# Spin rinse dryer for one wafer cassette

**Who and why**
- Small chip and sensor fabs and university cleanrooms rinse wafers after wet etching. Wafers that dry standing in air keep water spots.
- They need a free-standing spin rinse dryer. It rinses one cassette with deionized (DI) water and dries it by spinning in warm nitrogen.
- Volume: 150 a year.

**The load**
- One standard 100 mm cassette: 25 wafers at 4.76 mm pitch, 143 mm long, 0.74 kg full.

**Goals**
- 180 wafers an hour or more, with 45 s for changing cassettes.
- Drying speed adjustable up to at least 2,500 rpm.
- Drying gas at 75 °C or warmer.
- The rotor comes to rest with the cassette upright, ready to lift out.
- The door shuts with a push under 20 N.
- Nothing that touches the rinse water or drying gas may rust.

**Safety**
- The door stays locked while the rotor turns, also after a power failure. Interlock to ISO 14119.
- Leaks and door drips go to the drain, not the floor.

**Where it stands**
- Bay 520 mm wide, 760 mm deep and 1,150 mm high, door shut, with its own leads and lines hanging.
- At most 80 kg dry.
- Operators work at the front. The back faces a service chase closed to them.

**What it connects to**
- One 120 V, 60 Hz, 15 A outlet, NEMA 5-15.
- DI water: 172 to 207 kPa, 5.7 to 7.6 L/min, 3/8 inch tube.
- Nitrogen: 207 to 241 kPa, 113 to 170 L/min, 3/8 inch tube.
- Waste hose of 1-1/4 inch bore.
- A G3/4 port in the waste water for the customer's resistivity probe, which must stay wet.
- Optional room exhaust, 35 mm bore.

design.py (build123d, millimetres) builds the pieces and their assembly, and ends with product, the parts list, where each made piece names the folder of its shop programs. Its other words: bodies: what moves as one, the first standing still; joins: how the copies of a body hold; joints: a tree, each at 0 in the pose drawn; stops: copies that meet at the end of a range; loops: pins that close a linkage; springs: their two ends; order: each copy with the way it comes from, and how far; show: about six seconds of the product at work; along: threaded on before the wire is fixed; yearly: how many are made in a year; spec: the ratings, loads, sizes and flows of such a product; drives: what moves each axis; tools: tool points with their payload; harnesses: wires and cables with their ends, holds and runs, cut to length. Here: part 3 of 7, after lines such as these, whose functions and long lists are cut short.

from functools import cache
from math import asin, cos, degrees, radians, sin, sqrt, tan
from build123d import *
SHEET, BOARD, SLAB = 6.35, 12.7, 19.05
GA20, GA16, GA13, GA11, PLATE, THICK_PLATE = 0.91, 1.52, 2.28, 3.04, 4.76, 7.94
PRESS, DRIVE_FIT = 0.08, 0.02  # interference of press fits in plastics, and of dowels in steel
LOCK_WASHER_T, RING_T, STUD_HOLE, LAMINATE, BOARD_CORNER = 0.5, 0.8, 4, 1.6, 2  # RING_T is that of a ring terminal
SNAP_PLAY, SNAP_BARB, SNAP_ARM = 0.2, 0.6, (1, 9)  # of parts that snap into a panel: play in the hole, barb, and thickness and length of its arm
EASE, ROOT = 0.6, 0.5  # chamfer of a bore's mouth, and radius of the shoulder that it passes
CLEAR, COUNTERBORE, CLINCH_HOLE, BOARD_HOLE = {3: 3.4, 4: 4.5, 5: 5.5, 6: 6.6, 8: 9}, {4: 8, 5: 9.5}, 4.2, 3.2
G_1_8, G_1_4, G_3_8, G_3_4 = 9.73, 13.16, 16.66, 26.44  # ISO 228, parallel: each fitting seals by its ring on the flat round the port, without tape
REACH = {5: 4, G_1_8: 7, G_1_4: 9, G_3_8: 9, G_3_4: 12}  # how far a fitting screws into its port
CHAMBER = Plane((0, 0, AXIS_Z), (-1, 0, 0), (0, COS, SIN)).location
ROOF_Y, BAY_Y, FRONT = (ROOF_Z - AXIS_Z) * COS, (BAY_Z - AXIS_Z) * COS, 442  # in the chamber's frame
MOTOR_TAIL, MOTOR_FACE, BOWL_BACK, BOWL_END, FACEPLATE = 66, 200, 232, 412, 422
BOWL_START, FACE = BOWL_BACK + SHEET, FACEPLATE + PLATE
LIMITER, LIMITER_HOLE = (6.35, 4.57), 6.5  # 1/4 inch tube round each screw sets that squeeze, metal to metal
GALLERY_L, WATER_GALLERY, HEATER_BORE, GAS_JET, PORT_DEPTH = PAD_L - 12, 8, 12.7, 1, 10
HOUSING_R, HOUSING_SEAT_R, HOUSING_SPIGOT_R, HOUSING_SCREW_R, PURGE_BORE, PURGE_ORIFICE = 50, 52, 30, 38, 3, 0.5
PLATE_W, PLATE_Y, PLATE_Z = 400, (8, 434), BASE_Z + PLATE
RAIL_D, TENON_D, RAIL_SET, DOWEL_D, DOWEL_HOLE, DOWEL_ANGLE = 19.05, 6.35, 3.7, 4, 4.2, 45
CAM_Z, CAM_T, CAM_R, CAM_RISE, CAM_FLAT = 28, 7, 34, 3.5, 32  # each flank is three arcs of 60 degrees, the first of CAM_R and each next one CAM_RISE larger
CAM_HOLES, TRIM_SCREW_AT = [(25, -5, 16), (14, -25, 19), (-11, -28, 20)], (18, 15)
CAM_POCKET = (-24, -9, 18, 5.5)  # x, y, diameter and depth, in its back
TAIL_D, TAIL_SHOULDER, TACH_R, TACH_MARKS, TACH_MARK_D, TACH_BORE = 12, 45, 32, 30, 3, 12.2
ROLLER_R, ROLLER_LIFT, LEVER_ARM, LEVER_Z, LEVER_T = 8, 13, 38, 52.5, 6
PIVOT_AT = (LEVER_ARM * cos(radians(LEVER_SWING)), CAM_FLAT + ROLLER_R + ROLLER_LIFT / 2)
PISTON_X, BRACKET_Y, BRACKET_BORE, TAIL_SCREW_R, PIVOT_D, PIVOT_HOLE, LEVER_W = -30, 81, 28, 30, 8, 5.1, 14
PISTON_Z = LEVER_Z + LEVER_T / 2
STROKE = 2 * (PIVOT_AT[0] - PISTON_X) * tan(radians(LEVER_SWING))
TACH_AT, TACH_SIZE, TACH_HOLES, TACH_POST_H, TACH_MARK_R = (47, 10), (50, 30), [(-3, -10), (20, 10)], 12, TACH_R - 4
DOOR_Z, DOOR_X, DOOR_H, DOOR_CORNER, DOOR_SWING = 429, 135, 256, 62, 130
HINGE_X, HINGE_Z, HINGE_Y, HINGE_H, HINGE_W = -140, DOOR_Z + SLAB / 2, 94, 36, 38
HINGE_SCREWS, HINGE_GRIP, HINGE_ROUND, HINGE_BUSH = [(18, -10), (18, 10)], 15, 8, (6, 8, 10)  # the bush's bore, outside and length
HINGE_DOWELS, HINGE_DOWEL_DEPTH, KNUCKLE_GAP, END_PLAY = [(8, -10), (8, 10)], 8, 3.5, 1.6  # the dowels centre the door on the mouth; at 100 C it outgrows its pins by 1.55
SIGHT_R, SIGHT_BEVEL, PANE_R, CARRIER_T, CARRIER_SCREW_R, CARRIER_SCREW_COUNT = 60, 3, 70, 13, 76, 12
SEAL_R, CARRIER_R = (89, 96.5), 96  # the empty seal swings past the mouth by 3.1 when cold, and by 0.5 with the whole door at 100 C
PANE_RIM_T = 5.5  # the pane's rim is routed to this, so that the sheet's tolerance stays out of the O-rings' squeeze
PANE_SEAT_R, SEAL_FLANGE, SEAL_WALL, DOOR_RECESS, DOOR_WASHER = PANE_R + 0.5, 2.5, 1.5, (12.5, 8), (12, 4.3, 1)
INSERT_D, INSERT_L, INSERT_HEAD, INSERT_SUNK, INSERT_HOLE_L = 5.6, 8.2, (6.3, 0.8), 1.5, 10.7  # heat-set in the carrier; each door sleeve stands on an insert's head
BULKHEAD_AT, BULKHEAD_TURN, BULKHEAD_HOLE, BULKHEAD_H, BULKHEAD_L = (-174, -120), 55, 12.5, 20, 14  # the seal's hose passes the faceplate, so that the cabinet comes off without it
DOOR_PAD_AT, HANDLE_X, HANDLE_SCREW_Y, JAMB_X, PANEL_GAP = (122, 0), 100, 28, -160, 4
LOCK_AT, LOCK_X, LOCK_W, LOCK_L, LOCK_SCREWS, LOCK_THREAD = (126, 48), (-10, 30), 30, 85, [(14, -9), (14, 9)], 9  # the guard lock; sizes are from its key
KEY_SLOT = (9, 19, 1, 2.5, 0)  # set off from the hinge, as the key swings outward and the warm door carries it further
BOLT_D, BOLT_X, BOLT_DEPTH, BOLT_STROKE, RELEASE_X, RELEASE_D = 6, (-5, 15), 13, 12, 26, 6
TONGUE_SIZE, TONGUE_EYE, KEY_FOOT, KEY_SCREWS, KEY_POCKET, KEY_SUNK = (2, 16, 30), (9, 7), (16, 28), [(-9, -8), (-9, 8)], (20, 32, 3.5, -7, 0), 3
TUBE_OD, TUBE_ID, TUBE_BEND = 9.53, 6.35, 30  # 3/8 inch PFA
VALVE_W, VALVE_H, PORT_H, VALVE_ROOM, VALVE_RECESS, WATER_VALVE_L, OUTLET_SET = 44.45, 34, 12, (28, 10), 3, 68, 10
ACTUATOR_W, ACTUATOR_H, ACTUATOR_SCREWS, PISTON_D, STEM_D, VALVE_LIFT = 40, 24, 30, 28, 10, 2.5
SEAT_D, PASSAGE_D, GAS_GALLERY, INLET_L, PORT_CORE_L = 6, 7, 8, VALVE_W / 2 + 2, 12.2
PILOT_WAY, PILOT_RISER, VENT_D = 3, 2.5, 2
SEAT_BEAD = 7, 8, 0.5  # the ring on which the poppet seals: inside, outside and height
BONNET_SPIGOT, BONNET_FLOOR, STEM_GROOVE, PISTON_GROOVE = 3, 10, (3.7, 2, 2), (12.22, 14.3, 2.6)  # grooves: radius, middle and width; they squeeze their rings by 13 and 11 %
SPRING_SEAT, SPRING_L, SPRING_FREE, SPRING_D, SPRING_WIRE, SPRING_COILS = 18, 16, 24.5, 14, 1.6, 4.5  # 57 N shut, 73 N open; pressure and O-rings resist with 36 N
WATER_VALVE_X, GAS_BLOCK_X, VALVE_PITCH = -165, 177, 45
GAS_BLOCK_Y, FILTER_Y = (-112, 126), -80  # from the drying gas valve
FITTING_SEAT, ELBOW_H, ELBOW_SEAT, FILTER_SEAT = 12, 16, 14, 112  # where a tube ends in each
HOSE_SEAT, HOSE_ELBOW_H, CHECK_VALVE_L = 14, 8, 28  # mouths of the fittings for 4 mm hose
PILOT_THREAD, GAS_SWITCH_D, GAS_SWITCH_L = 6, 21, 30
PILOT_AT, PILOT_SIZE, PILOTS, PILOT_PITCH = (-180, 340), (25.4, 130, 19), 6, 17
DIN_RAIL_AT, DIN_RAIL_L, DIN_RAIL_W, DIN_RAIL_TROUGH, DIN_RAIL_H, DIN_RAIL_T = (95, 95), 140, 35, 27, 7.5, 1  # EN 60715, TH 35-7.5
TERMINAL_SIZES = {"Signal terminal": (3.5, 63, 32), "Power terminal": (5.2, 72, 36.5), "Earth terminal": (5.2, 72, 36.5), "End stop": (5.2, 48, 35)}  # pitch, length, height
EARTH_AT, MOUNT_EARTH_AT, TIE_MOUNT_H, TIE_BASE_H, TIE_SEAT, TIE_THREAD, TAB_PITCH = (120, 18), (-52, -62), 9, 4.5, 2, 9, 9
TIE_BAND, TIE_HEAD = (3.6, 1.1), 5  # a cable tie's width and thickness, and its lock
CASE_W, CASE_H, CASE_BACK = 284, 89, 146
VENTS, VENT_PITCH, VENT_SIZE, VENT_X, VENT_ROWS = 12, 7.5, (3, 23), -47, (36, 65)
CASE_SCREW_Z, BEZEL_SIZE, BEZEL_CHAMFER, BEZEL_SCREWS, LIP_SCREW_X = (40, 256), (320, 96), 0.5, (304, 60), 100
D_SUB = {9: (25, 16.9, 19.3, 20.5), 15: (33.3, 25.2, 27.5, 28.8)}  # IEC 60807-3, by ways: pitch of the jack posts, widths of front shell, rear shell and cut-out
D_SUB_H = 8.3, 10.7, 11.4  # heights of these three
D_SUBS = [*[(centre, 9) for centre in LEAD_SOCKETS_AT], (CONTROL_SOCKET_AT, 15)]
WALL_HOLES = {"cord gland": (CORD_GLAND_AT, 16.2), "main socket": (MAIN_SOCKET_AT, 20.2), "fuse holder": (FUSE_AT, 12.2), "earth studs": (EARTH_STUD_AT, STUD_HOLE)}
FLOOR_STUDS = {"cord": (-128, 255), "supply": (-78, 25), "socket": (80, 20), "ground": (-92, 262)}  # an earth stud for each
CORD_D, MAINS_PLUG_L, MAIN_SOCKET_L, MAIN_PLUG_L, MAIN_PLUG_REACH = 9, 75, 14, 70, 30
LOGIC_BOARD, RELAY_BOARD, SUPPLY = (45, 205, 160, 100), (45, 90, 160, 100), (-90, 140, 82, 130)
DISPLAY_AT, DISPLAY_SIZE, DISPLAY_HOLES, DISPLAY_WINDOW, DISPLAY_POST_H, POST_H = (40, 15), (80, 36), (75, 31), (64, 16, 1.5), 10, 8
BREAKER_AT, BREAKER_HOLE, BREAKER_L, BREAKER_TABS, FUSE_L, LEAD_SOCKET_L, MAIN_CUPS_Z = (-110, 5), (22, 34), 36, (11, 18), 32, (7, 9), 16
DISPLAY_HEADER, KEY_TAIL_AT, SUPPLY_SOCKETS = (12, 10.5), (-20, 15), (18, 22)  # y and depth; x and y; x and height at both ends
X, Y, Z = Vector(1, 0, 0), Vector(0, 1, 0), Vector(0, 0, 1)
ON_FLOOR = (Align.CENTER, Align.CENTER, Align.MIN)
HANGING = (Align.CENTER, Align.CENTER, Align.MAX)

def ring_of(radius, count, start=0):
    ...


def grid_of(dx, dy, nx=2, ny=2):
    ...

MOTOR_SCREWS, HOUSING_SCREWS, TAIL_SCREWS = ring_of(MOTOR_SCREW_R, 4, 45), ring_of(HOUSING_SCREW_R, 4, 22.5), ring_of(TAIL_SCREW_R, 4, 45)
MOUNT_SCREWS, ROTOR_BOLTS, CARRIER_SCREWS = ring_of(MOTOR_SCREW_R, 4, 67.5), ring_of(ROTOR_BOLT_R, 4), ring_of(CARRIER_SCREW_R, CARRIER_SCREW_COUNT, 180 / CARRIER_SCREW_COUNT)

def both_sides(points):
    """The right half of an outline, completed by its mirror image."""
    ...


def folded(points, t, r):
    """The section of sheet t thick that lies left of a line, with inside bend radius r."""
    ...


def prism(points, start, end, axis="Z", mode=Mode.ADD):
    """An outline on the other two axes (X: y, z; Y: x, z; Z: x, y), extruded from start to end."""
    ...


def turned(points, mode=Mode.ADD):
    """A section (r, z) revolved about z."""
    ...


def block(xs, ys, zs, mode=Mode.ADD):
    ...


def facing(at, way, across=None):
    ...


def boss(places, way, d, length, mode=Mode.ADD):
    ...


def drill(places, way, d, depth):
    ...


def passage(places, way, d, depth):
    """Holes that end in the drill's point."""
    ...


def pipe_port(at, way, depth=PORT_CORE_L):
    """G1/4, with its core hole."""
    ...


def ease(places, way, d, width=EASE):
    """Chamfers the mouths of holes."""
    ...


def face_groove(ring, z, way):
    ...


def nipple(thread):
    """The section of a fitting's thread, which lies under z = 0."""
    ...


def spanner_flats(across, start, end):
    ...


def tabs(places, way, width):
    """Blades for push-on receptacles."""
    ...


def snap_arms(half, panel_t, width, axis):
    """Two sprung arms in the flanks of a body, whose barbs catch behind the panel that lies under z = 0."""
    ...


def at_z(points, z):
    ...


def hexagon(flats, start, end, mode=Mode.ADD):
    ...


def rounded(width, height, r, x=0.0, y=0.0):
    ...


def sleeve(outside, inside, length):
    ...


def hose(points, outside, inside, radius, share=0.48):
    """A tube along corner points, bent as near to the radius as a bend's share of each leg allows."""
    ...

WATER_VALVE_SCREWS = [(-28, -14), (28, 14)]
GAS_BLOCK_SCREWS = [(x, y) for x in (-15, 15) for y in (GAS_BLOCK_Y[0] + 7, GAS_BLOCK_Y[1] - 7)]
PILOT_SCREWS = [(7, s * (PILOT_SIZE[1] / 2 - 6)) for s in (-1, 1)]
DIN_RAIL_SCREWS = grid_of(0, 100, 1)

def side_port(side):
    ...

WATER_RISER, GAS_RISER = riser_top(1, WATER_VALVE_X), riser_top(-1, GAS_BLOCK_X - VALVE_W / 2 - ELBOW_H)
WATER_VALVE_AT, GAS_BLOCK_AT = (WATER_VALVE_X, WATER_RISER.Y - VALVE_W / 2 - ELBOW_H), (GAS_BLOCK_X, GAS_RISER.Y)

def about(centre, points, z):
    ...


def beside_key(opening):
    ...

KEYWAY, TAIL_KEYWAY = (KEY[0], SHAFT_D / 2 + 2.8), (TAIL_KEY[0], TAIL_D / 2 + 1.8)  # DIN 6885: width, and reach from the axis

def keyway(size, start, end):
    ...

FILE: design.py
# ---------------------------------------------------------------- stop cam, tachometer and positioner

@cache
def make_stop_cam():
    """A heart cam: from its sharp crest down to its flat the roller's 119 N has an arm of 3 to 3.5, which gives 0.36 N m or more. The holes balance it."""
    length = TAIL_SHOULDER - GA20 - CAM_Z
    with BuildPart() as part:
        with BuildSketch():
            with BuildLine():
                arcs = [CenterArc(ring_of(CAM_RISE, 1, -30 - 60 * k)[0], CAM_R + k * CAM_RISE, 90 - 60 * k, -60) for k in range(3)]
                Polyline(arcs[-1] @ 1, (-CAM_R, CAM_R), arcs[0] @ 0)
            make_face()
            with Locations((0, CAM_FLAT)):
                Rectangle(2 * CAM_R, 3 * CAM_R, align=(Align.MIN, Align.MAX), mode=Mode.INTERSECT)
            mirror(about=Plane.YZ)
        extrude(amount=CAM_T)
        turned([(0, 0), (14, 0), (14, CAM_T), (12, CAM_T, 1), (12, length - ROOT), (12 - ROOT, length), (0, length)])
        drill([(0, 0, 0)], Z, TAIL_D, length)
        keyway(TAIL_KEYWAY, 0, length)
        for x, y, d in CAM_HOLES:
            drill([(x, y, 0)], Z, d, CAM_T)
        drill([(*CAM_POCKET[:2], CAM_T)], -Z, *CAM_POCKET[2:])
        drill([(*TRIM_SCREW_AT, 0)], Z, 5, CAM_T)
    return part.part


@cache
def make_cam_washer():
    return sleeve(16, CLEAR[4], GA16)


@cache
def make_tach_disc():
    """Polished; the holes break its reflection. It is keyed, and one hole is left out: that gap faces the sensor when the rotor is upright."""
    with BuildPart() as part:
        Cylinder(TACH_R, GA20, align=ON_FLOOR)
        drill([(0, 0, 0)], Z, TACH_BORE, GA20)
        keyway([size + TACH_BORE - TAIL_D for size in TAIL_KEYWAY], 0, GA20)
        drill(at_z(ring_of(TACH_MARK_R, TACH_MARKS)[1:], 0), Z, TACH_MARK_D, GA20)
    return part.part


# Compact cylinder to ISO 21287, bore 25 and stroke 25
CYLINDER_W, CYLINDER_L, CYLINDER_HOLES, CYLINDER_THREAD, PISTON_ROD_D, PISTON_ROD_THREAD = 39.5, 64, grid_of(26, 26), 10, 10, 12
CYLINDER_PORT, ROD_HOLE, ROD_STUD_L = (-CYLINDER_W / 2, 0, CYLINDER_L - 6), 11, 16
CYLINDER_SCREWS = CYLINDER_HOLES[1::2]  # on the side away from the bracket's bend


@cache
def bracket_as_folded():
    back, left, right = MOTOR_TAIL - GA11, PISTON_X - 21, PISTON_X + 21
    with BuildPart() as part:
        prism(folded([(BRACKET_Y, PISTON_Z - 20), (BRACKET_Y, MOTOR_TAIL), (-32, MOTOR_TAIL)], GA11, GA11), left, 78, "X")
        prism([(left, BRACKET_Y), (left, 40, 10), (-42, 20, 10), (-42, -32, 10), (36, -32, 10), (78, -4, 6), (78, 36, 6), (48, 58, 6), (right, 58, 6), (right, BRACKET_Y)],
              0, MOTOR_TAIL, mode=Mode.INTERSECT)
        drill([(0, 0, back)], Z, BRACKET_BORE, GA11)
        drill(at_z(TAIL_SCREWS, back), Z, CLEAR[4], GA11)
        drill([(*PIVOT_AT, back)], Z, PIVOT_HOLE, GA11)
        drill(about(TACH_AT, TACH_HOLES, back), Z, CLINCH_HOLE, GA11)
        drill([(PISTON_X + x, BRACKET_Y, PISTON_Z - z) for x, z in CYLINDER_SCREWS], -Y, CLEAR[5], GA11)
    return part.part


@cache
def make_positioner_bracket():
    """In the chamber's frame, on the motor's tail; its flange carries the cylinder."""
    with BuildPart() as part:
        add(bracket_as_folded())
        drill([(PISTON_X, BRACKET_Y, PISTON_Z)], -Y, ROD_HOLE, 2 * GA11)
    return part.part


CLEVIS_REACH = PIVOT_AT[0] - PISTON_X
PIVOT_THREAD, PIVOT_HEAD = (-11, -3), (10, 5)  # from and to; across flats and height


@cache
def make_follower_lever():
    """The origin is its pivot; it reaches along -x."""
    with BuildPart() as part:
        with BuildSketch():
            with Locations((-(CLEVIS_REACH + 1) / 2, 0)):
                SlotCenterToCenter(CLEVIS_REACH + 1, LEVER_W)
            with Locations((-CLEVIS_REACH - 0.5, 0)):
                SlotCenterToCenter(2, 4.1, mode=Mode.SUBTRACT)
        extrude(amount=LEVER_T)
        boss([(0, 0, 0)], Z, LEVER_W, MOTOR_TAIL - GA11 - LEVER_Z - 0.1)
        drill([(0, 0, 0)], Z, PIVOT_D, MOTOR_TAIL - LEVER_Z)
        drill([(-LEVER_ARM, 0, 0)], Z, 5, LEVER_T)
    return part.part


@cache
def make_lever_pivot():
    """A shoulder screw, M5, with spanner flats; z = 0 bears on the bracket."""
    shoulder, journal, (end, start) = MOTOR_TAIL - GA11 - LEVER_Z + 0.1, PIVOT_D / 2 - 0.03, PIVOT_THREAD
    with BuildPart() as part:
        turned([(0, end), (1.9, end), (2.5, end + EASE), (2.5, start), (1.95, start), (1.95, start + 2), (2.5, start + 2), (2.5, 0), (journal, 0), (journal, shoulder),
                (6, shoulder), (6, shoulder + PIVOT_HEAD[1] - ROOT), (6 - ROOT, shoulder + PIVOT_HEAD[1]), (0, shoulder + PIVOT_HEAD[1])])
        spanner_flats(PIVOT_HEAD[0], shoulder + 1, shoulder + PIVOT_HEAD[1])
    return part.part


ROLLER_Z, ROLLER_W = CAM_Z + 1, 5  # bearing 625


@cache
def make_roller_spacer():
    length = LEVER_Z - ROLLER_Z - ROLLER_W
    with BuildPart() as part:
        turned([(PIVOT_HOLE / 2, 0), (3.8, 0), (3.8, 1), (5, 2.2), (5, length), (PIVOT_HOLE / 2, length)])
    return part.part


@cache
def make_roller_inner():
    return sleeve(8.6, 5, ROLLER_W)


@cache
def make_roller_outer():
    return sleeve(2 * ROLLER_R, 8.7, ROLLER_W)


CLEVIS_W, CLEVIS_L, CLEVIS_TIP, CLEVIS_FORK = 12.7, 17, 5, (LEVER_T + 0.4, 9)  # lengths are from the pin
PIN_Y = PIVOT_AT[1] + STROKE / 2


@cache
def make_clevis():
    """The pin lies along y through the origin; the rod comes down z."""
    half, (gap, throat) = CLEVIS_W / 2, CLEVIS_FORK
    with BuildPart() as part:
        block((-half, half), (-half, half), (-CLEVIS_TIP, CLEVIS_L))
        block((-half, half), (-gap / 2, gap / 2), (-CLEVIS_TIP, throat), Mode.SUBTRACT)
        drill([(0, -half, 0)], Y, DOWEL_D - DRIVE_FIT, CLEVIS_W)
        drill([(0, 0, CLEVIS_L)], -Z, 6, CLEVIS_L - throat)
    return part.part


@cache
def make_cylinder_body():
    with BuildPart() as part:
        prism(rounded(CYLINDER_W, CYLINDER_W, 4), 0, CYLINDER_L)
        drill([(0, 0, 0)], Z, PISTON_ROD_D + 0.1, CYLINDER_L - 5)
        drill(at_z(CYLINDER_HOLES, 0), Z, 5, CYLINDER_THREAD)
        drill([CYLINDER_PORT], X, 5, PILOT_THREAD)
    return part.part


@cache
def make_cylinder_rod():
    """z = 0 is the end on which the clevis seats."""
    with BuildPart() as part:
        Cylinder(PISTON_ROD_D / 2, BRACKET_Y - PIN_Y - CLEVIS_L + CYLINDER_L - 5, align=ON_FLOOR)
        drill([(0, 0, 0)], Z, 6, PISTON_ROD_THREAD)
        spanner_flats(9, 0, 4)
    return part.part


def circuit_board(width, length, holes):
    with BuildPart() as part:
        prism(rounded(width, length, BOARD_CORNER), 0, LAMINATE)
        drill(at_z(holes, 0), Z, BOARD_HOLE, LAMINATE)
    return part.part


@cache
def make_tach_board():
    """Its parts face the disc, so it lies turned over about x."""
    return circuit_board(*TACH_SIZE, [(x, -y) for x, y in TACH_HOLES])


# ---------------------------------------------------------------- door

SEAL_PORT_X, SEAL_PORT_D, SEAL_NOTCH = 2 - SEAL_R[0], 2.5, (3.175, 5)  # the notch's width and depth
KNUCKLE_Y, PIN_THREAD, PIN_FLATS = HINGE_Y - HINGE_H / 2 - KNUCKLE_GAP, HINGE_H + 12, (5.5, 4)


def door_outline():
    half, notch = DOOR_H / 2, HINGE_X + HINGE_W - 8
    upper = [(DOOR_X, half - DOOR_CORNER, 6), (DOOR_X - DOOR_CORNER, half, 6), (notch, half, 3), (notch, KNUCKLE_Y, 5), (HINGE_X - SLAB / 2, KNUCKLE_Y)]
    return [*upper, *[(p[0], -p[1], *p[2:]) for p in reversed(upper)]]


@cache
def make_door():
    """In the chamber's x and y; z = 0 is its inner face."""
    with BuildPart() as part:
        prism(door_outline(), 0, SLAB)
        fillet(part.edges().filter_by(Axis.Y).group_by(Axis.X)[0], HINGE_ROUND)
        drill([(0, 0, 0)], Z, 2 * SIGHT_R, SLAB)
        drill([(0, 0, 0)], Z, 2 * PANE_SEAT_R, PANE_RIM_T)
        ease([(0, 0, SLAB)], -Z, 2 * SIGHT_R, SIGHT_BEVEL)
        screws = at_z(CARRIER_SCREWS, SLAB)
        drill(screws, -Z, LIMITER_HOLE, SLAB)
        drill(screws, -Z, *DOOR_RECESS)
        for s in (-1, 1):
            drill([(HINGE_X, s * KNUCKLE_Y, SLAB / 2)], Y * -s, HINGE_BUSH[1], 14)
        drill([(SEAL_PORT_X, 0, SLAB)], -Z, SEAL_PORT_D, SLAB)
        drill([(SEAL_PORT_X, 0, SLAB)], -Z, 5, 7)
        drill([(HANDLE_X, s * HANDLE_SCREW_Y, SLAB) for s in (-1, 1)], -Z, 5, 13)
        prism(beside_key(KEY_POCKET), 0, KEY_SUNK, mode=Mode.SUBTRACT)
        drill(about(LOCK_AT, KEY_SCREWS, KEY_SUNK), Z, 4, 11.5)
    return part.part


@cache
def make_hinge_bush():
    """A flanged plain bearing; z = 0 lies on the door's edge."""
    bore, outside, length = HINGE_BUSH
    with BuildPart() as part:
        turned([(bore / 2, 1 - length), (outside / 2 - 0.2, 1 - length), ((outside + PRESS) / 2, 1.5 - length), ((outside + PRESS) / 2, 0), (outside / 2 + 2, 0), (outside / 2 + 2, 1), (bore / 2, 1)])
    return part.part


@cache
def make_rubber_pad(d, height):
    with BuildPart() as part:
        Cone(0.425 * d, d / 2, height, align=HANGING)
    return part.part


@cache
def make_window():
    with BuildPart() as part:
        Cylinder(PANE_R, PANE_RIM_T, align=ON_FLOOR)
        Cylinder(SIGHT_R - 1, SHEET, align=ON_FLOOR)
    return part.part


@cache
def make_seal_carrier():
    """Clamps the window; with the door it forms the seal's channel, which gas enters by the notch. z = 0 lies on the door."""
    with BuildPart() as part:
        turned([(SIGHT_R, 0), (SEAL_R[0], 0), (SEAL_R[0], SEAL_FLANGE - CARRIER_T), (CARRIER_R, SEAL_FLANGE - CARRIER_T),
                (CARRIER_R, 1 - CARRIER_T), (CARRIER_R - 1, -CARRIER_T), (SIGHT_R + 6, -CARRIER_T), (SIGHT_R, -4)])
        for ring in ("Window O-ring", "Carrier O-ring"):
            face_groove(ring, 0, -1)
        with BuildSketch():
            SlotCenterPoint((-SEAL_R[0], 0), (SEAL_PORT_X, 0), SEAL_NOTCH[0])
        extrude(amount=-SEAL_NOTCH[1], mode=Mode.SUBTRACT)
        drill(at_z(CARRIER_SCREWS, 0), -Z, INSERT_D, INSERT_HOLE_L)
        drill(at_z(CARRIER_SCREWS, 0), -Z, LIMITER_HOLE, INSERT_SUNK + INSERT_HEAD[1])
    return part.part


@cache
def make_carrier_insert():
    """M4; z = 0 is the top of its head. Its knurls are drawn smooth"""
    with BuildPart() as part:
        boss([(0, 0, 0)], -Z, INSERT_D + PRESS, INSERT_L)
        boss([(0, 0, 0)], -Z, *INSERT_HEAD)
        drill([(0, 0, 0)], -Z, 4, INSERT_L)
    return part.part


@cache
def make_door_sleeve():
    """Centres the carrier on the door and takes its screw's preload, so that the plastic bears only the 375 N of gas and O-rings: 4.7 MPa under the washer."""
    return sleeve(*LIMITER, INSERT_SUNK + SLAB - DOOR_RECESS[1])


@cache
def make_door_seal():
    """A U open to the channel's floor, drawn empty; its lips press on door and carrier, and gas swells it against the bowl ring."""
    (inner, outer), low, wall, flare = SEAL_R, SEAL_FLANGE - CARRIER_T, SEAL_WALL, 0.55
    with BuildPart() as part:
        turned([(inner, flare), (inner + 1.5, 0), (outer, 0, 2), (outer, low, 2), (inner + 1.5, low), (inner, low - flare),
                (inner, low + wall), (outer - wall, low + wall, 0.8), (outer - wall, -wall, 0.8), (inner, -wall)])
    return part.part


@cache
def make_hinge_block():
    """The origin lies on the faceplate, under the pin."""
    top = DOOR_Z + SLAB - FACE
    with BuildPart() as part:
        prism([(-10, 0), (HINGE_W - 10, 0), (HINGE_W - 10, top), (-10, top, HINGE_ROUND)], -HINGE_H / 2, HINGE_H / 2, "Y")
        fillet(part.edges().filter_by(Axis.Z).group_by(Axis.X)[-1], 3)
        drill([(0, -HINGE_H / 2, HINGE_Z - FACE)], Y, 8, HINGE_H)
        drill(at_z(HINGE_SCREWS, 0), Z, CLEAR[5], top)
        drill(at_z(HINGE_SCREWS, HINGE_GRIP), Z, COUNTERBORE[5], top)
        drill(at_z(HINGE_DOWELS, 0), Z, DOWEL_D, HINGE_DOWEL_DEPTH)
    return part.part


@cache
def make_hinge_pin():
    """M8, screwed in to set the door's height; z = 0 is the shoulder under its journal."""
    end, journal, tip = PIN_THREAD, HINGE_BUSH[0] / 2 - 0.05, -HINGE_BUSH[2]
    with BuildPart() as part:
        turned([(0, tip), (journal - ROOT, tip), (journal, tip + 1), (journal, 0), (3.4, 0), (4, EASE), (4, end - 0.8), (3.2, end), (0, end)])
        spanner_flats(PIN_FLATS[0], end - PIN_FLATS[1], end)
    return part.part


@cache
def make_handle():
    with BuildPart() as part:
        prism(folded([(-10, 0), (15, 0), (15, 24), (35, 24)], GA13, GA13), -45, 45, "Y")
        prism(rounded(45, 90, 5, 12.5), 0, 30, mode=Mode.INTERSECT)
        drill([(0, s * HANDLE_SCREW_Y, 0) for s in (-1, 1)], Z, CLEAR[5], GA13)
    return part.part


@cache
def make_door_lock():
    """z = 0 lies behind the faceplate. Its spring throws the bolt through the key, and only then do its safety contacts close."""
    with BuildPart() as part:
        prism(rounded(LOCK_X[1] - LOCK_X[0], LOCK_W, 2, sum(LOCK_X) / 2), -LOCK_L, 0)
        prism(rounded(*KEY_SLOT), -2 * BOLT_DEPTH, 0, mode=Mode.SUBTRACT)
        drill([(BOLT_X[0], 0, -BOLT_DEPTH)], X, BOLT_D + 0.1, BOLT_X[1] - BOLT_X[0] + BOLT_STROKE)
        drill(at_z(LOCK_SCREWS, 0), -Z, 4, LOCK_THREAD)
        drill([(RELEASE_X, 0, 0)], -Z, RELEASE_D - 1, 4)
    return part.part


@cache
def make_lock_plunger():
    with BuildPart() as part:
        boss([(BOLT_X[0], 0, -BOLT_DEPTH)], X, BOLT_D, BOLT_X[1] - BOLT_X[0])
    return part.part


@cache
def make_lock_tongue():
    """The lock's key, whose long eye lets the warm door grow; z = 0 lies on the floor of the door's pocket."""
    thickness, width, length = TONGUE_SIZE
    with BuildPart() as part:
        block((thickness / 2 - KEY_FOOT[0], thickness / 2), (-KEY_FOOT[1] / 2, KEY_FOOT[1] / 2), (-thickness, 0))
        prism(both_sides([(width / 2, 0), (width / 2, -length, 4)]), -thickness / 2, thickness / 2, "X")
        with BuildSketch(Plane.YZ):
            with Locations((0, FACEPLATE - BOLT_DEPTH - DOOR_Z - KEY_SUNK)):
                SlotOverall(*TONGUE_EYE)
        extrude(amount=thickness, both=True, mode=Mode.SUBTRACT)
        drill(at_z(KEY_SCREWS, 0), -Z, CLEAR[4], thickness)
    return part.part


# ---------------------------------------------------------------- valves and lines

def valve_seat(y, outlet):
    """One valve in a body: its room, the seat's bore, the way to a G1/4 outlet, and four M4."""
    middle = Vector(0, y, PORT_H)
    drill([(0, y, VALVE_H)], -Z, *VALVE_ROOM)
    ease([(0, y, VALVE_H)], -Z, VALVE_ROOM[0])
    drill([middle, middle + outlet * OUTLET_SET], Z, SEAT_D, VALVE_H)
    pipe_port(middle + outlet * (VALVE_W / 2), -outlet)
    drill(about((0, y), grid_of(ACTUATOR_SCREWS, ACTUATOR_SCREWS), VALVE_H), -Z, 4, 11)

@cache
def make_water_valve_body():
    with BuildPart() as part:
        Box(WATER_VALVE_L, VALVE_W, VALVE_H, align=ON_FLOOR)
        valve_seat(0, Y)
        pipe_port((0, -VALVE_W / 2, PORT_H), Y)
        passage([(0, -VALVE_W / 2, PORT_H)], Y, PASSAGE_D, INLET_L)
        drill(at_z(WATER_VALVE_SCREWS, 0), Z, CLEAR[4], VALVE_H)
        drill(at_z(WATER_VALVE_SCREWS, VALVE_H), -Z, COUNTERBORE[4], VALVE_RECESS)
    return part.part


@cache
def make_gas_valve_block():
    """Drying gas, manifold purge and bowl purge on one gallery, whose ends take G1/8."""
    with BuildPart() as part:
        block((-VALVE_W / 2, VALVE_W / 2), GAS_BLOCK_Y, (0, VALVE_H))
        drill([(0, GAS_BLOCK_Y[0], PORT_H)], Y, GAS_GALLERY, GAS_BLOCK_Y[1] - GAS_BLOCK_Y[0])
        for y, way in zip(GAS_BLOCK_Y, (Y, -Y)):
            drill([(0, y, PORT_H)], way, G_1_8, PORT_DEPTH)
        for k in range(3):
            valve_seat(k * VALVE_PITCH, -X)
        drill([(0, FILTER_Y, VALVE_H)], -Z, G_1_4, PORT_DEPTH)
        drill([(0, FILTER_Y, PORT_H)], Z, PASSAGE_D, VALVE_H)
        drill(at_z(GAS_BLOCK_SCREWS, 0), Z, CLEAR[4], VALVE_H)
        drill(at_z(GAS_BLOCK_SCREWS, VALVE_H), -Z, COUNTERBORE[4], VALVE_RECESS)
    return part.part


PILOT_PORT_H, PILOT_WAY_L = 5.5, 11


@cache
def make_valve_cylinder():
    """Guides the stem; pilot gas enters at the side and lifts the piston."""
    with BuildPart() as part:
        prism(rounded(ACTUATOR_W, ACTUATOR_W, 3), 0, ACTUATOR_H)
        Cylinder(VALVE_ROOM[0] / 2 - 0.05, BONNET_SPIGOT, align=HANGING)
        face_groove("Bonnet O-ring", 0, 1)
        drill([(0, 0, -BONNET_SPIGOT)], Z, STEM_D, ACTUATOR_H)
        drill([(0, 0, BONNET_FLOOR)], Z, PISTON_D, ACTUATOR_H)
        ease([(0, 0, BONNET_FLOOR)], -Z, STEM_D)
        ease([(0, 0, ACTUATOR_H)], -Z, PISTON_D)
        drill(at_z(grid_of(ACTUATOR_SCREWS, ACTUATOR_SCREWS), 0), Z, CLEAR[4], ACTUATOR_H)
        drill([(-ACTUATOR_W / 2, 0, PILOT_PORT_H)], X, 5, PILOT_THREAD)
        drill([(-ACTUATOR_W / 2, 0, PILOT_PORT_H)], X, PILOT_WAY, PILOT_WAY_L)
        drill([(-10.5, 0, PILOT_PORT_H)], Z, PILOT_RISER, 5)
    return part.part


@cache
def make_poppet():
    """Stem and piston in one, drawn on its seat; z = 0 is the top of the valve body. The piston's ring is fitted with PFPE grease."""
    stem, piston = STEM_D / 2 - 0.05, PISTON_D / 2 - 0.1
    with BuildPart() as part:
        turned([(0, -VALVE_ROOM[1]), (SEAT_BEAD[1] / 2, -VALVE_ROOM[1]), (stem, 1 - VALVE_ROOM[1]), (stem, BONNET_FLOOR + 1), (piston, BONNET_FLOOR + 1),
                (piston, SPRING_SEAT), (5, SPRING_SEAT), (5, SPRING_SEAT + 3), (0, SPRING_SEAT + 3)])
        drill([(0, 0, -VALVE_ROOM[1])], Z, SEAT_BEAD[0], SEAT_BEAD[2])
        for r, z, width in (STEM_GROOVE, PISTON_GROOVE):
            turned([(r, z - width / 2), (PISTON_D, z - width / 2), (PISTON_D, z + width / 2), (r, z + width / 2)], Mode.SUBTRACT)
    return part.part


@cache
def make_valve_spring():
    return sleeve(SPRING_D, SPRING_D - 2 * SPRING_WIRE, SPRING_L)


@cache
def make_valve_cap():
    """Its spigot stops the piston; the spring's room is vented."""
    spigot = ACTUATOR_H - SPRING_SEAT - VALVE_LIFT
    with BuildPart() as part:
        prism(rounded(ACTUATOR_W, ACTUATOR_W, 3), 0, BOARD)
        Cylinder(PISTON_D / 2 - 0.05, spigot, align=HANGING)
        drill([(0, 0, -spigot)], Z, SPRING_D + 1, SPRING_L - VALVE_LIFT)
        drill([(0, 0, 0)], Z, VENT_D, BOARD)
        drill(at_z(grid_of(ACTUATOR_SCREWS, ACTUATOR_SCREWS), 0), Z, CLEAR[4], BOARD)
    return part.part


PILOT_YS = [y for _, y in grid_of(0, PILOT_PITCH, 1, PILOTS)]
SOLENOID_SCREWS, SOLENOID_TABS, SOLENOID_FOOT, SOLENOID_H = grid_of(19, 0, 2, 1), grid_of(6.5, 0, 2, 1), 7, 42
PILOT_GALLERY, PILOT_BORE = (-3.5, 7), 4.2


@cache
def make_pilot_manifold():
    (width, length, height), (x, z) = PILOT_SIZE, PILOT_GALLERY
    with BuildPart() as part:
        Box(width, length, height, align=ON_FLOOR)
        drill([(x, length / 2, z)], -Y, PILOT_BORE, length)
        for s in (-1, 1):
            drill([(x, s * length / 2, z)], Y * -s, 5, PILOT_THREAD)
        drill([(s * x, y, z) for y in PILOT_YS for s in (-1, 1)], Z, VENT_D, height)
        drill([(width / 2, y, z) for y in PILOT_YS], -X, 5, PILOT_THREAD)
        drill([(width / 2, y, z) for y in PILOT_YS], -X, PILOT_WAY, width / 2 + x + 1)
        drill([p for y in PILOT_YS for p in about((0, y), SOLENOID_SCREWS, height)], -Z, 3, 6)
        drill(at_z(PILOT_SCREWS, 0), Z, CLEAR[4], height)
        drill(at_z(PILOT_SCREWS, height), -Z, COUNTERBORE[4], VALVE_RECESS)
    return part.part


@cache
def make_solenoid():
    with BuildPart() as part:
        Box(25, 15, SOLENOID_FOOT, align=ON_FLOOR)
        prism(rounded(12, 15, 1.5), SOLENOID_FOOT, SOLENOID_H)
        drill(at_z(SOLENOID_SCREWS, 0), Z, CLEAR[3], SOLENOID_FOOT)
        tabs(at_z(SOLENOID_TABS, SOLENOID_H), Z, 2.8)
    return part.part


@cache
def make_tube_fitting():
    """Flare connector, 3/8 inch tube to G1/4."""
    with BuildPart() as part:
        turned([*nipple(G_1_4), (7.5, 0), (7.5, 10), (8.5, 10), (8.5, 26, 2), (0, 26)])
        hexagon(17.5, 0, 6)
        hexagon(17.5, 10, 22)
        drill([(0, 0, -REACH[G_1_4])], Z, TUBE_ID, 35)
        drill([(0, 0, FITTING_SEAT)], Z, TUBE_OD, 20)
    return part.part


@cache
def make_tube_elbow():
    """Flare elbow, G1/4; its tube leaves along x."""
    with BuildPart() as part:
        Cylinder(G_1_4 / 2, REACH[G_1_4], align=HANGING)
        hexagon(18, 0, 4)  # its lock nut, over the sealing ring
        prism(rounded(16, 16, 2), 4, ELBOW_H + 8)
        boss([(8, 0, ELBOW_H)], X, 19, 20)
        drill([(0, 0, -REACH[G_1_4])], Z, TUBE_ID, ELBOW_H + 12.5)
        drill([(0, 0, ELBOW_H)], X, 6, 28)
        drill([(ELBOW_SEAT, 0, ELBOW_H)], X, TUBE_OD, 20)
    return part.part


@cache
def make_hose_fitting(thread, tube):
    """A straight push-in connector."""
    with BuildPart() as part:
        turned([*nipple(thread), (tube / 2 + 2, 0), (tube / 2 + 2, HOSE_SEAT), (0, HOSE_SEAT)])
        hexagon({5: 8, G_1_8: 14, G_1_4: 17}[thread], 0, 5)
        drill([(0, 0, -REACH[thread])], Z, tube - 1.5, REACH[thread] + HOSE_SEAT)
    return part.part


@cache
def make_purge_restrictor():
    """Its orifice meters 7 litres a minute into the shaft's labyrinth."""
    with BuildPart() as part:
        add(make_hose_fitting(5, 4))
        add(sleeve(4, PURGE_ORIFICE, 2))
    return part.part


@cache
def make_gallery_plug(thread, flats, head):
    with BuildPart() as part:
        Cylinder(thread / 2, REACH[thread], align=HANGING)
        hexagon(flats, 0, head)
    return part.part


@cache
def make_pilot_elbow():
    """A push-in swivel elbow, M5; its 4 mm hose leaves along x."""
    with BuildPart() as part:
        turned([*nipple(5), (4.2, 0), (4.2, HOSE_ELBOW_H + 5, 0.8), (0, HOSE_ELBOW_H + 5)])
        hexagon(9, 0, 3)
        boss([(0, 0, HOSE_ELBOW_H)], X, 7.5, HOSE_SEAT)
        drill([(0, 0, -REACH[5])], Z, 2.8, HOSE_ELBOW_H + 6)
        drill([(0, 0, HOSE_ELBOW_H)], X, 2.5, HOSE_SEAT)
    return part.part


@cache
def make_bulkhead_elbow():
    """Push-in at both ends, M12; z = 0 lies on the faceplate. One 4 mm hose enters from behind, the other leaves along x."""
    with BuildPart() as part:
        turned([(0, -BULKHEAD_L), (6, -BULKHEAD_L), (6, 0), (5, 0), (5, BULKHEAD_H + 5, 0.8), (0, BULKHEAD_H + 5)])
        hexagon(15, 0, 4)
        boss([(0, 0, BULKHEAD_H)], X, 7.5, HOSE_SEAT)
        drill([(0, 0, -BULKHEAD_L)], Z, 2.8, BULKHEAD_L + BULKHEAD_H + 2)
        drill([(0, 0, BULKHEAD_H)], X, 2.5, HOSE_SEAT)
    return part.part


@cache
def make_check_valve():
    with BuildPart() as part:
        turned([*nipple(G_1_8), (6.5, 0), (6.5, CHECK_VALVE_L), (0, CHECK_VALVE_L)])
        hexagon(14, 0, 8)
        drill([(0, 0, CHECK_VALVE_L)], -Z, 4, CHECK_VALVE_L + REACH[G_1_8])
    return part.part


@cache
def make_filter():
    with BuildPart() as part:
        turned([*nipple(G_1_4), (G_1_4 / 2, 8), (17, 12, 3), (17, 100, 3), (7.5, 104), (7.5, 108), (9.5, 108), (9.5, FILTER_SEAT + 14, 2), (0, FILTER_SEAT + 14)])
        hexagon(17.5, 0, 8)
        drill([(0, 0, -REACH[G_1_4])], Z, TUBE_ID, FILTER_SEAT + REACH[G_1_4])
        drill([(0, 0, FILTER_SEAT)], Z, TUBE_OD, 14)
    return part.part


@cache
def make_pressure_switch():
    with BuildPart() as part:
        turned([*nipple(G_1_8), (G_1_8 / 2, 6), (GAS_SWITCH_D / 2, 6), (GAS_SWITCH_D / 2, GAS_SWITCH_L, 2), (0, GAS_SWITCH_L)])
        hexagon(14, 0, 6)
        tabs(at_z(grid_of(TAB_PITCH, 0, 2, 1), GAS_SWITCH_L), Z, 4.8)
    return part.part


def along(place, distance):
    return (place * Pos(0, 0, distance)).position


LINE_Z, FILTER_AT = PLATE_Z + PORT_H, Vector(GAS_BLOCK_X, GAS_BLOCK_AT[1] + FILTER_Y, PLATE_Z + VALVE_H)
WATER_INLET = facing((WATER_VALVE_X, WATER_VALVE_AT[1] - VALVE_W / 2, LINE_Z), -Y, X)
# Both supply lines leave by the left slot and hang over the drain box's corner.
LINE_TIE = Plane((-88, -83, 573), z_dir=(-0.2, 0.2, 1), x_dir=(0, 1, -0.2))
TIED_WATER, TIED_GAS = [[LINE_TIE.from_local_coords((s * TUBE_OD / 2, 0, z)) for z in (30, -30)] for s in (-1, 1)]
GAS_LINE_X, GAS_LINE_TOP = -146, 815
WATER_LINE = [along(WATER_INLET, FITTING_SEAT), (WATER_VALVE_X, 60, LINE_Z), (-160, -20, 613), *TIED_WATER, (-54, -150, 358)]
GAS_LINE = [FILTER_AT + Z * FILTER_SEAT, (FILTER_AT.X, FILTER_AT.Y, GAS_LINE_TOP), (GAS_LINE_X, 60, GAS_LINE_TOP), (GAS_LINE_X, 60, 610), (GAS_LINE_X, -14, 608),
            *TIED_GAS, (0, -88, 496), (41, -91, 471)]
GAS_LINE_END = Vector(GAS_LINE[-1])
GAS_LINE_WAY = (GAS_LINE_END - Vector(GAS_LINE[-2])).normalized()


@cache
def make_water_line():
    return hose(WATER_LINE, TUBE_OD, TUBE_ID, TUBE_BEND)


@cache
def make_gas_line():
    return hose(GAS_LINE, TUBE_OD, TUBE_ID, TUBE_BEND)


def riser(top, side):
    return hose([(top.X, top.Y, LINE_Z + ELBOW_SEAT), top, along(side_port(side), FITTING_SEAT)], TUBE_OD, TUBE_ID, TUBE_BEND)


@cache
def make_water_riser():
    return riser(WATER_RISER, 1)


@cache
def make_gas_riser():
    return riser(GAS_RISER, -1)


@cache
def make_terminal_rail():
    with BuildPart() as part:
        prism(folded(both_sides([(-DIN_RAIL_W / 2, DIN_RAIL_H - DIN_RAIL_T), (-DIN_RAIL_TROUGH / 2, DIN_RAIL_H - DIN_RAIL_T), (-DIN_RAIL_TROUGH / 2, 0)]), DIN_RAIL_T, 0.8), -DIN_RAIL_L / 2, DIN_RAIL_L / 2, "Y")
        drill(at_z(DIN_RAIL_SCREWS, 0), Z, CLEAR[4], DIN_RAIL_T)
    return part.part


def wire_entries(kind):
    _, length, height = TERMINAL_SIZES[kind]
    return [(x, 0, height) for x in (6 - length / 2, 18 - length / 2, length / 2 - 18, length / 2 - 6)]


@cache
def make_terminal(kind):
    """Snaps on the rail. Four push-in entries and the bridge's shaft share one busbar; the end stop has none."""
    (pitch, length, height), rim, under = TERMINAL_SIZES[kind], DIN_RAIL_W / 2, DIN_RAIL_H - DIN_RAIL_T
    with BuildPart() as part:
        prism(both_sides([(rim - 1, DIN_RAIL_H), (rim - 1, 17), (rim, 17), (rim, under), (rim - 0.6, under), (rim, under - 2), (rim + 1.4, under - 2), (rim + 1.4, 17),
                          (rim + 2.6, 17), (rim + 2.6, DIN_RAIL_H), (length / 2, DIN_RAIL_H), (length / 2, height - 2), (length / 2 - 2, height)]), -pitch / 2, pitch / 2, "Y")
        if kind != "End stop":
            drill(wire_entries(kind), -Z, pitch - 1, 10)
            drill([(0, 0, height)], -Z, 2, 10)
    return part.part


@cache
def make_terminal_bridge():
    pitch = TERMINAL_SIZES["Signal terminal"][0]
    with BuildPart() as part:
        Box(3, 2 * pitch - 0.5, 4, align=ON_FLOOR)
        boss(at_z(grid_of(0, pitch, 1), 0), -Z, 2 + PRESS, 8)
    return part.part


# ---------------------------------------------------------------- controller

# The controller's frame: the chamber's, from the middle of the tray's lower rear edge.
CASE = CHAMBER * Pos(0, BAY_Y, CASE_BACK)
CASE_L, TRAY_X, FLANGE_H, CASE_SCREW_Y = FRONT - CASE_BACK, CASE_W / 2 - GA16, 18, 11


def board_holes(board):
    return grid_of(board[2] / 2 - 5, board[3] - 10, 3)


def on_tray(unit, holes, height):
    return [(unit[0] + x, height, unit[1] - y) for x, y in holes]


SUPPLY_HOLES, SUPPLY_END, SUPPLY_H = grid_of(SUPPLY[2] - 10, SUPPLY[3] - 10), SUPPLY[3] / 2 - 11, 32
SUPPLY_WAYS, VH_PITCH, VH_PIN = {1: 5, -1: 6}, 3.96, 1.14  # JST VH headers: mains at one end, outputs at the other
SUPPLY_TIES = {"lid": (-8, 0), "cord": (-30, 25)}
TRAY_POSTS = [(LOGIC_BOARD, board_holes(LOGIC_BOARD)), (RELAY_BOARD, board_holes(RELAY_BOARD)), (SUPPLY, SUPPLY_HOLES)]


@cache
def make_controller_tray():
    with BuildPart() as part:
        prism(folded([(FLANGE_H, CASE_L), (0, CASE_L), (0, 0), (CASE_H - GA16 - 0.5, 0)], GA16, GA16), -TRAY_X + 3.5, TRAY_X - 3.5, "X")
        prism(folded(both_sides([(-TRAY_X, FLANGE_H), (-TRAY_X, 0)]), GA16, GA16), 5, CASE_L - 5)
        with BuildSketch():
            with Locations(*[(VENT_X, y) for y in VENT_ROWS]):
                with GridLocations(VENT_PITCH, 0, VENTS, 1):
                    SlotOverall(VENT_SIZE[1], VENT_SIZE[0], rotation=90)
        extrude(amount=GA16, mode=Mode.SUBTRACT)
        for centre, d in WALL_HOLES.values():
            drill([(*centre, 0)], Z, d, GA16)
        with BuildSketch():
            for centre, ways in D_SUBS:
                with Locations(centre):
                    RectangleRounded(D_SUB[ways][3], D_SUB_H[2], 1)
                    SlotCenterToCenter(D_SUB[ways][0], BOARD_HOLE)
        extrude(amount=GA16, mode=Mode.SUBTRACT)
        drill([p for unit, holes in TRAY_POSTS for p in on_tray(unit, holes, 0)], Y, CLINCH_HOLE, GA16)
        drill([(x, 0, z) for x, z in FLOOR_STUDS.values()], Y, STUD_HOLE, GA16)
        for s in (-1, 1):
            drill([(s * TRAY_X, CASE_SCREW_Y, z) for z in CASE_SCREW_Z], X * -s, CLINCH_HOLE, GA16)
            drill([(s * LIP_SCREW_X, CASE_SCREW_Y, CASE_L)], -Z, CLINCH_HOLE, GA16)
    return part.part


@cache
def make_controller_cover():
    with BuildPart() as part:
        prism(folded(both_sides([(CASE_W / 2, 4), (CASE_W / 2, CASE_H)]), GA16, GA16), 0, CASE_L - 0.5)
        drill([(-CASE_W / 2, CASE_SCREW_Y, z) for z in CASE_SCREW_Z], X, CLEAR[3], CASE_W)
    return part.part


@cache
def make_bezel():
    with BuildPart() as part:
        prism(rounded(*BEZEL_SIZE, 4), 0, GA11)
        chamfer(part.edges().group_by(Axis.Z)[-1], BEZEL_CHAMFER)
        drill(at_z(grid_of(*BEZEL_SCREWS), 0), Z, CLEAR[4], GA11)
        drill([(s * LIP_SCREW_X, CASE_SCREW_Y - CASE_H / 2, 0) for s in (-1, 1)], Z, CLEAR[3], GA11)
        prism(rounded(*DISPLAY_WINDOW, *DISPLAY_AT), 0, GA11, mode=Mode.SUBTRACT)
        prism(rounded(20, 10, 1.5, *KEY_TAIL_AT), 0, GA11, mode=Mode.SUBTRACT)  # for the keypad's tail
        drill(about(DISPLAY_AT, grid_of(*DISPLAY_HOLES), 0), Z, CLINCH_HOLE, GA11)
        with Locations(BREAKER_AT):
            Box(*BREAKER_HOLE, GA11, align=ON_FLOOR, mode=Mode.SUBTRACT)
    return part.part


@cache
def make_keypad():
    with BuildPart() as part:
        prism(rounded(210, 64, 4, 25, 7), 0, 1)
        prism(rounded(*DISPLAY_WINDOW, *DISPLAY_AT), 0, 1, mode=Mode.SUBTRACT)
        for x, _ in grid_of(30, 0, 6, 1):
            prism(rounded(18, 12, 2, 25 + x, -12), 1, 1.5)
    return part.part


@cache
def make_display():
    with BuildPart() as part:
        Box(*DISPLAY_SIZE, LAMINATE, align=HANGING)
        Box(69, 24, 6.5, align=ON_FLOOR)
        prism(rounded(28, 9, 0.5, 0, DISPLAY_HEADER[0]), -DISPLAY_HEADER[1], -LAMINATE)
        prism(rounded(25.4, 6.4, 0.1, 0, DISPLAY_HEADER[0]), -DISPLAY_HEADER[1], -3.6, mode=Mode.SUBTRACT)
        drill(at_z(grid_of(*DISPLAY_HOLES), 0), -Z, BOARD_HOLE, LAMINATE)
    return part.part


@cache
def make_breaker():
    with BuildPart() as part:
        Box(*[size - SNAP_PLAY for size in BREAKER_HOLE], BREAKER_L, align=HANGING)
        snap_arms((BREAKER_HOLE[1] - SNAP_PLAY) / 2, GA11, 10, "X")
        prism(rounded(26, 38, 2), 0, 2)
        prism([(-14, 2), (14, 2), (14, 8), (0, 4), (-14, 3.5)], -9, 9, "X")
        tabs(at_z(grid_of(*BREAKER_TABS), -BREAKER_L), -Z, 6.3)
    return part.part


@cache
def make_fuse_holder():
    with BuildPart() as part:
        turned([(0, -FUSE_L), (5, -FUSE_L), (5, -10), (6, -10), (6, 0), (9, 0), (9, 3), (7.5, 3), (7.5, 12, 1.5), (0, 12)])
    return part.part


@cache
def make_power_supply():
    with BuildPart() as part:
        Box(*SUPPLY[2:], LAMINATE, align=ON_FLOOR)
        Box(SUPPLY[2], 2 * SUPPLY_END, SUPPLY_H, align=ON_FLOOR)
        drill(at_z(SUPPLY_HOLES, 0), Z, CLEAR[3], LAMINATE)
        for start, ways in ((-SUPPLY_END, SUPPLY_WAYS[-1]), (SUPPLY_END - 8, SUPPLY_WAYS[1])):
            prism(rounded(ways * VH_PITCH + 0.7, 9, 0.2, *SUPPLY_SOCKETS), start, start + 8, "Y", Mode.SUBTRACT)
            boss([(SUPPLY_SOCKETS[0] + x, start, SUPPLY_SOCKETS[1]) for x, _ in grid_of(VH_PITCH, 0, ways, 1)], Y, VH_PIN, 8)
    return part.part


@cache
def make_main_socket():
    with BuildPart() as part:
        turned([(0, -MAIN_CUPS_Z), (8, -MAIN_CUPS_Z), (8, -8), (10, -8), (10, 0), (11.5, 0), (11.5, MAIN_SOCKET_L), (9.5, MAIN_SOCKET_L), (9.5, MAIN_SOCKET_L - 1), (0, MAIN_SOCKET_L - 1)])
        hexagon(25, 0, 2)
    return part.part


@cache
def make_main_plug():
    """M23, angled; z = 0 is the socket's mouth, and its cable leaves along x."""
    with BuildPart() as part:
        turned([(0, 0), (11.5, 0), (11.5, -9), (14, -9, 1), (14, 12, 1), (11.5, 12), (11.5, 16), (13, 16, 1), (13, 44, 1), (11, 48), (11, MAIN_PLUG_L + 11, 7), (0, MAIN_PLUG_L + 11)])
        boss([(0, 0, MAIN_PLUG_L)], X, 17, MAIN_PLUG_REACH)
        prism([(y, MAIN_PLUG_L + z) for y, z in ring_of(12, 6)], MAIN_PLUG_REACH - 14, MAIN_PLUG_REACH - 4, "X")
    return part.part


def jack_posts(ways):
    return grid_of(D_SUB[ways][0], 0, 2, 1)


def d_shape(width, height, r=2.5, flank=10):
    waist = width / 2 - r + r / cos(radians(flank)) - (height / 2 - r) * tan(radians(flank))
    return both_sides([(waist + s * height / 2 * tan(radians(flank)), s * height / 2, r) for s in (1, -1)])


@cache
def make_d_sub_socket(ways):
    """With two jack posts, into which the plug is screwed."""
    pitch, front, rear, _ = D_SUB[ways]
    with BuildPart() as part:
        prism(rounded(pitch + 5.8, 12.5, 1), 0, 1)
        prism(d_shape(front, D_SUB_H[0]), 1, LEAD_SOCKET_L[0])
        prism(d_shape(rear, D_SUB_H[1]), -LEAD_SOCKET_L[1], 0)
        boss(at_z(jack_posts(ways), 0), -Z, 3, 6)
        for post in jack_posts(ways):
            prism([p[:2] for p in about(post, ring_of(2.75, 6), 0)], 1, LEAD_SOCKET_L[0] - 1)
        drill(at_z(jack_posts(ways), 2), Z, 2.3, LEAD_SOCKET_L[0])
    return part.part


PLUG_BLADES, PLUG_PIN, PLUG_ROOT = [(-6.35, 4), (6.35, 4)], (0, -7.9), 14  # NEMA 5-15


@cache
def make_plug_blade():
    with BuildPart() as part:
        prism(both_sides([(3.175, -PLUG_ROOT), (3.175, 16, 2)]), -0.75, 0.75, "X")
        drill([(-1, 0, 11.7)], X, 3.2, 2)
    return part.part


@cache
def make_plug_pin():
    with BuildPart() as part:
        turned([(0, -PLUG_ROOT), (2.38, -PLUG_ROOT), (2.38, 21, 2), (0, 21)])
    return part.part


@cache
def make_mains_plug():
    """NEMA 5-15, with the ground-fault interrupter in its body; z = 0 is its face. The body lies off the cord's middle, and hangs clear of the exhaust block."""
    with BuildPart() as part:
        prism(rounded(50, 30, 6, 0, -4.5), 16 - MAINS_PLUG_L, 0)
        turned([(0, 16 - MAINS_PLUG_L), (10, 16 - MAINS_PLUG_L), (6, -MAINS_PLUG_L), (0, -MAINS_PLUG_L)])
        with Locations(*PLUG_BLADES):
            add(make_plug_blade(), mode=Mode.SUBTRACT)
        with Locations(PLUG_PIN):
            add(make_plug_pin(), mode=Mode.SUBTRACT)
    return part.part


LEAD_PITCH, LEAD_PLUG_L, LEAD_CAVITY = 6.35, 23, (3.4, 9)  # the depth of the cavities


@cache
def make_lead_plug(columns, rows):
    """A latching housing that shrouds its contacts; its cable leaves at z = 0."""
    width, height = columns * LEAD_PITCH + 1.5, rows * LEAD_PITCH + 1.5
    with BuildPart() as part:
        prism(rounded(width, height, 1), 0, LEAD_PLUG_L)
        drill(at_z(grid_of(LEAD_PITCH, LEAD_PITCH, columns, rows), LEAD_PLUG_L), -Z, *LEAD_CAVITY)
        for s in (-1, 1):
            prism([(s * (width / 2 + x), z) for x, z in ((0, 9), (1.5, 9), (1.5, 3), (2.7, 3), (2.7, 21), (1.5, 21), (1.5, 12), (0, 12))], -3, 3, "Y")
    return part.part


@cache
def make_tie_mount():
    """A saddle for one cable tie; the bundle lies along y."""
    with BuildPart() as part:
        Box(14, 22, TIE_MOUNT_H, align=ON_FLOOR)
        block((-7, 7), (-4, 4), (4.5, 6.5), Mode.SUBTRACT)
        drill([(0, 0, 0)], Z, CLEAR[4], TIE_SEAT)
        drill([(0, 0, TIE_SEAT)], Z, COUNTERBORE[4], TIE_MOUNT_H)
    return part.part


@cache
def make_tie_base():
    with BuildPart() as part:
        prism(rounded(19, 19, 1.5), 0, 1.5)
        Box(8, 10, TIE_BASE_H, align=ON_FLOOR)
        block((-4, 4), (-2.5, 2.5), (1.5, 3.2), Mode.SUBTRACT)
    return part.part


@cache
def make_cable_tie(length, across):
    """Drawn tight round a bundle that lies along z."""
    width, thickness = TIE_BAND
    with BuildPart() as part:
        with BuildSketch():
            for grow, mode in ((2 * thickness, Mode.ADD), (0, Mode.SUBTRACT)):
                SlotOverall(length + grow, across + grow, mode=mode)
        extrude(amount=width / 2, both=True)
        with Locations((0, (across + thickness + TIE_HEAD) / 2)):
            Box(TIE_HEAD, TIE_HEAD, width + 2)
    return part.part


@cache
def make_logic_board():
    return circuit_board(*LOGIC_BOARD[2:], board_holes(LOGIC_BOARD))


@cache
def make_relay_board():
    return circuit_board(*RELAY_BOARD[2:], board_holes(RELAY_BOARD))


# ---------------------------------------------------------------- where each copy stands, and how it gets there

PLACES, JOINS = {}, []


def place(piece, *locations):
    """Notes further copies of a piece, and gives their names."""
    known = PLACES.setdefault(piece, [])
    known += locations
    return [f"{piece}-{k + 1}" for k in range(len(known) - len(locations), len(known))]


def every(*pieces):
    return [f"{piece}-{k + 1}" for piece in pieces for k in range(len(PLACES[piece]))]


def frame_of(copy):
    piece, _, number = copy.rpartition("-")
    return Plane(PLACES[piece][int(number) - 1])
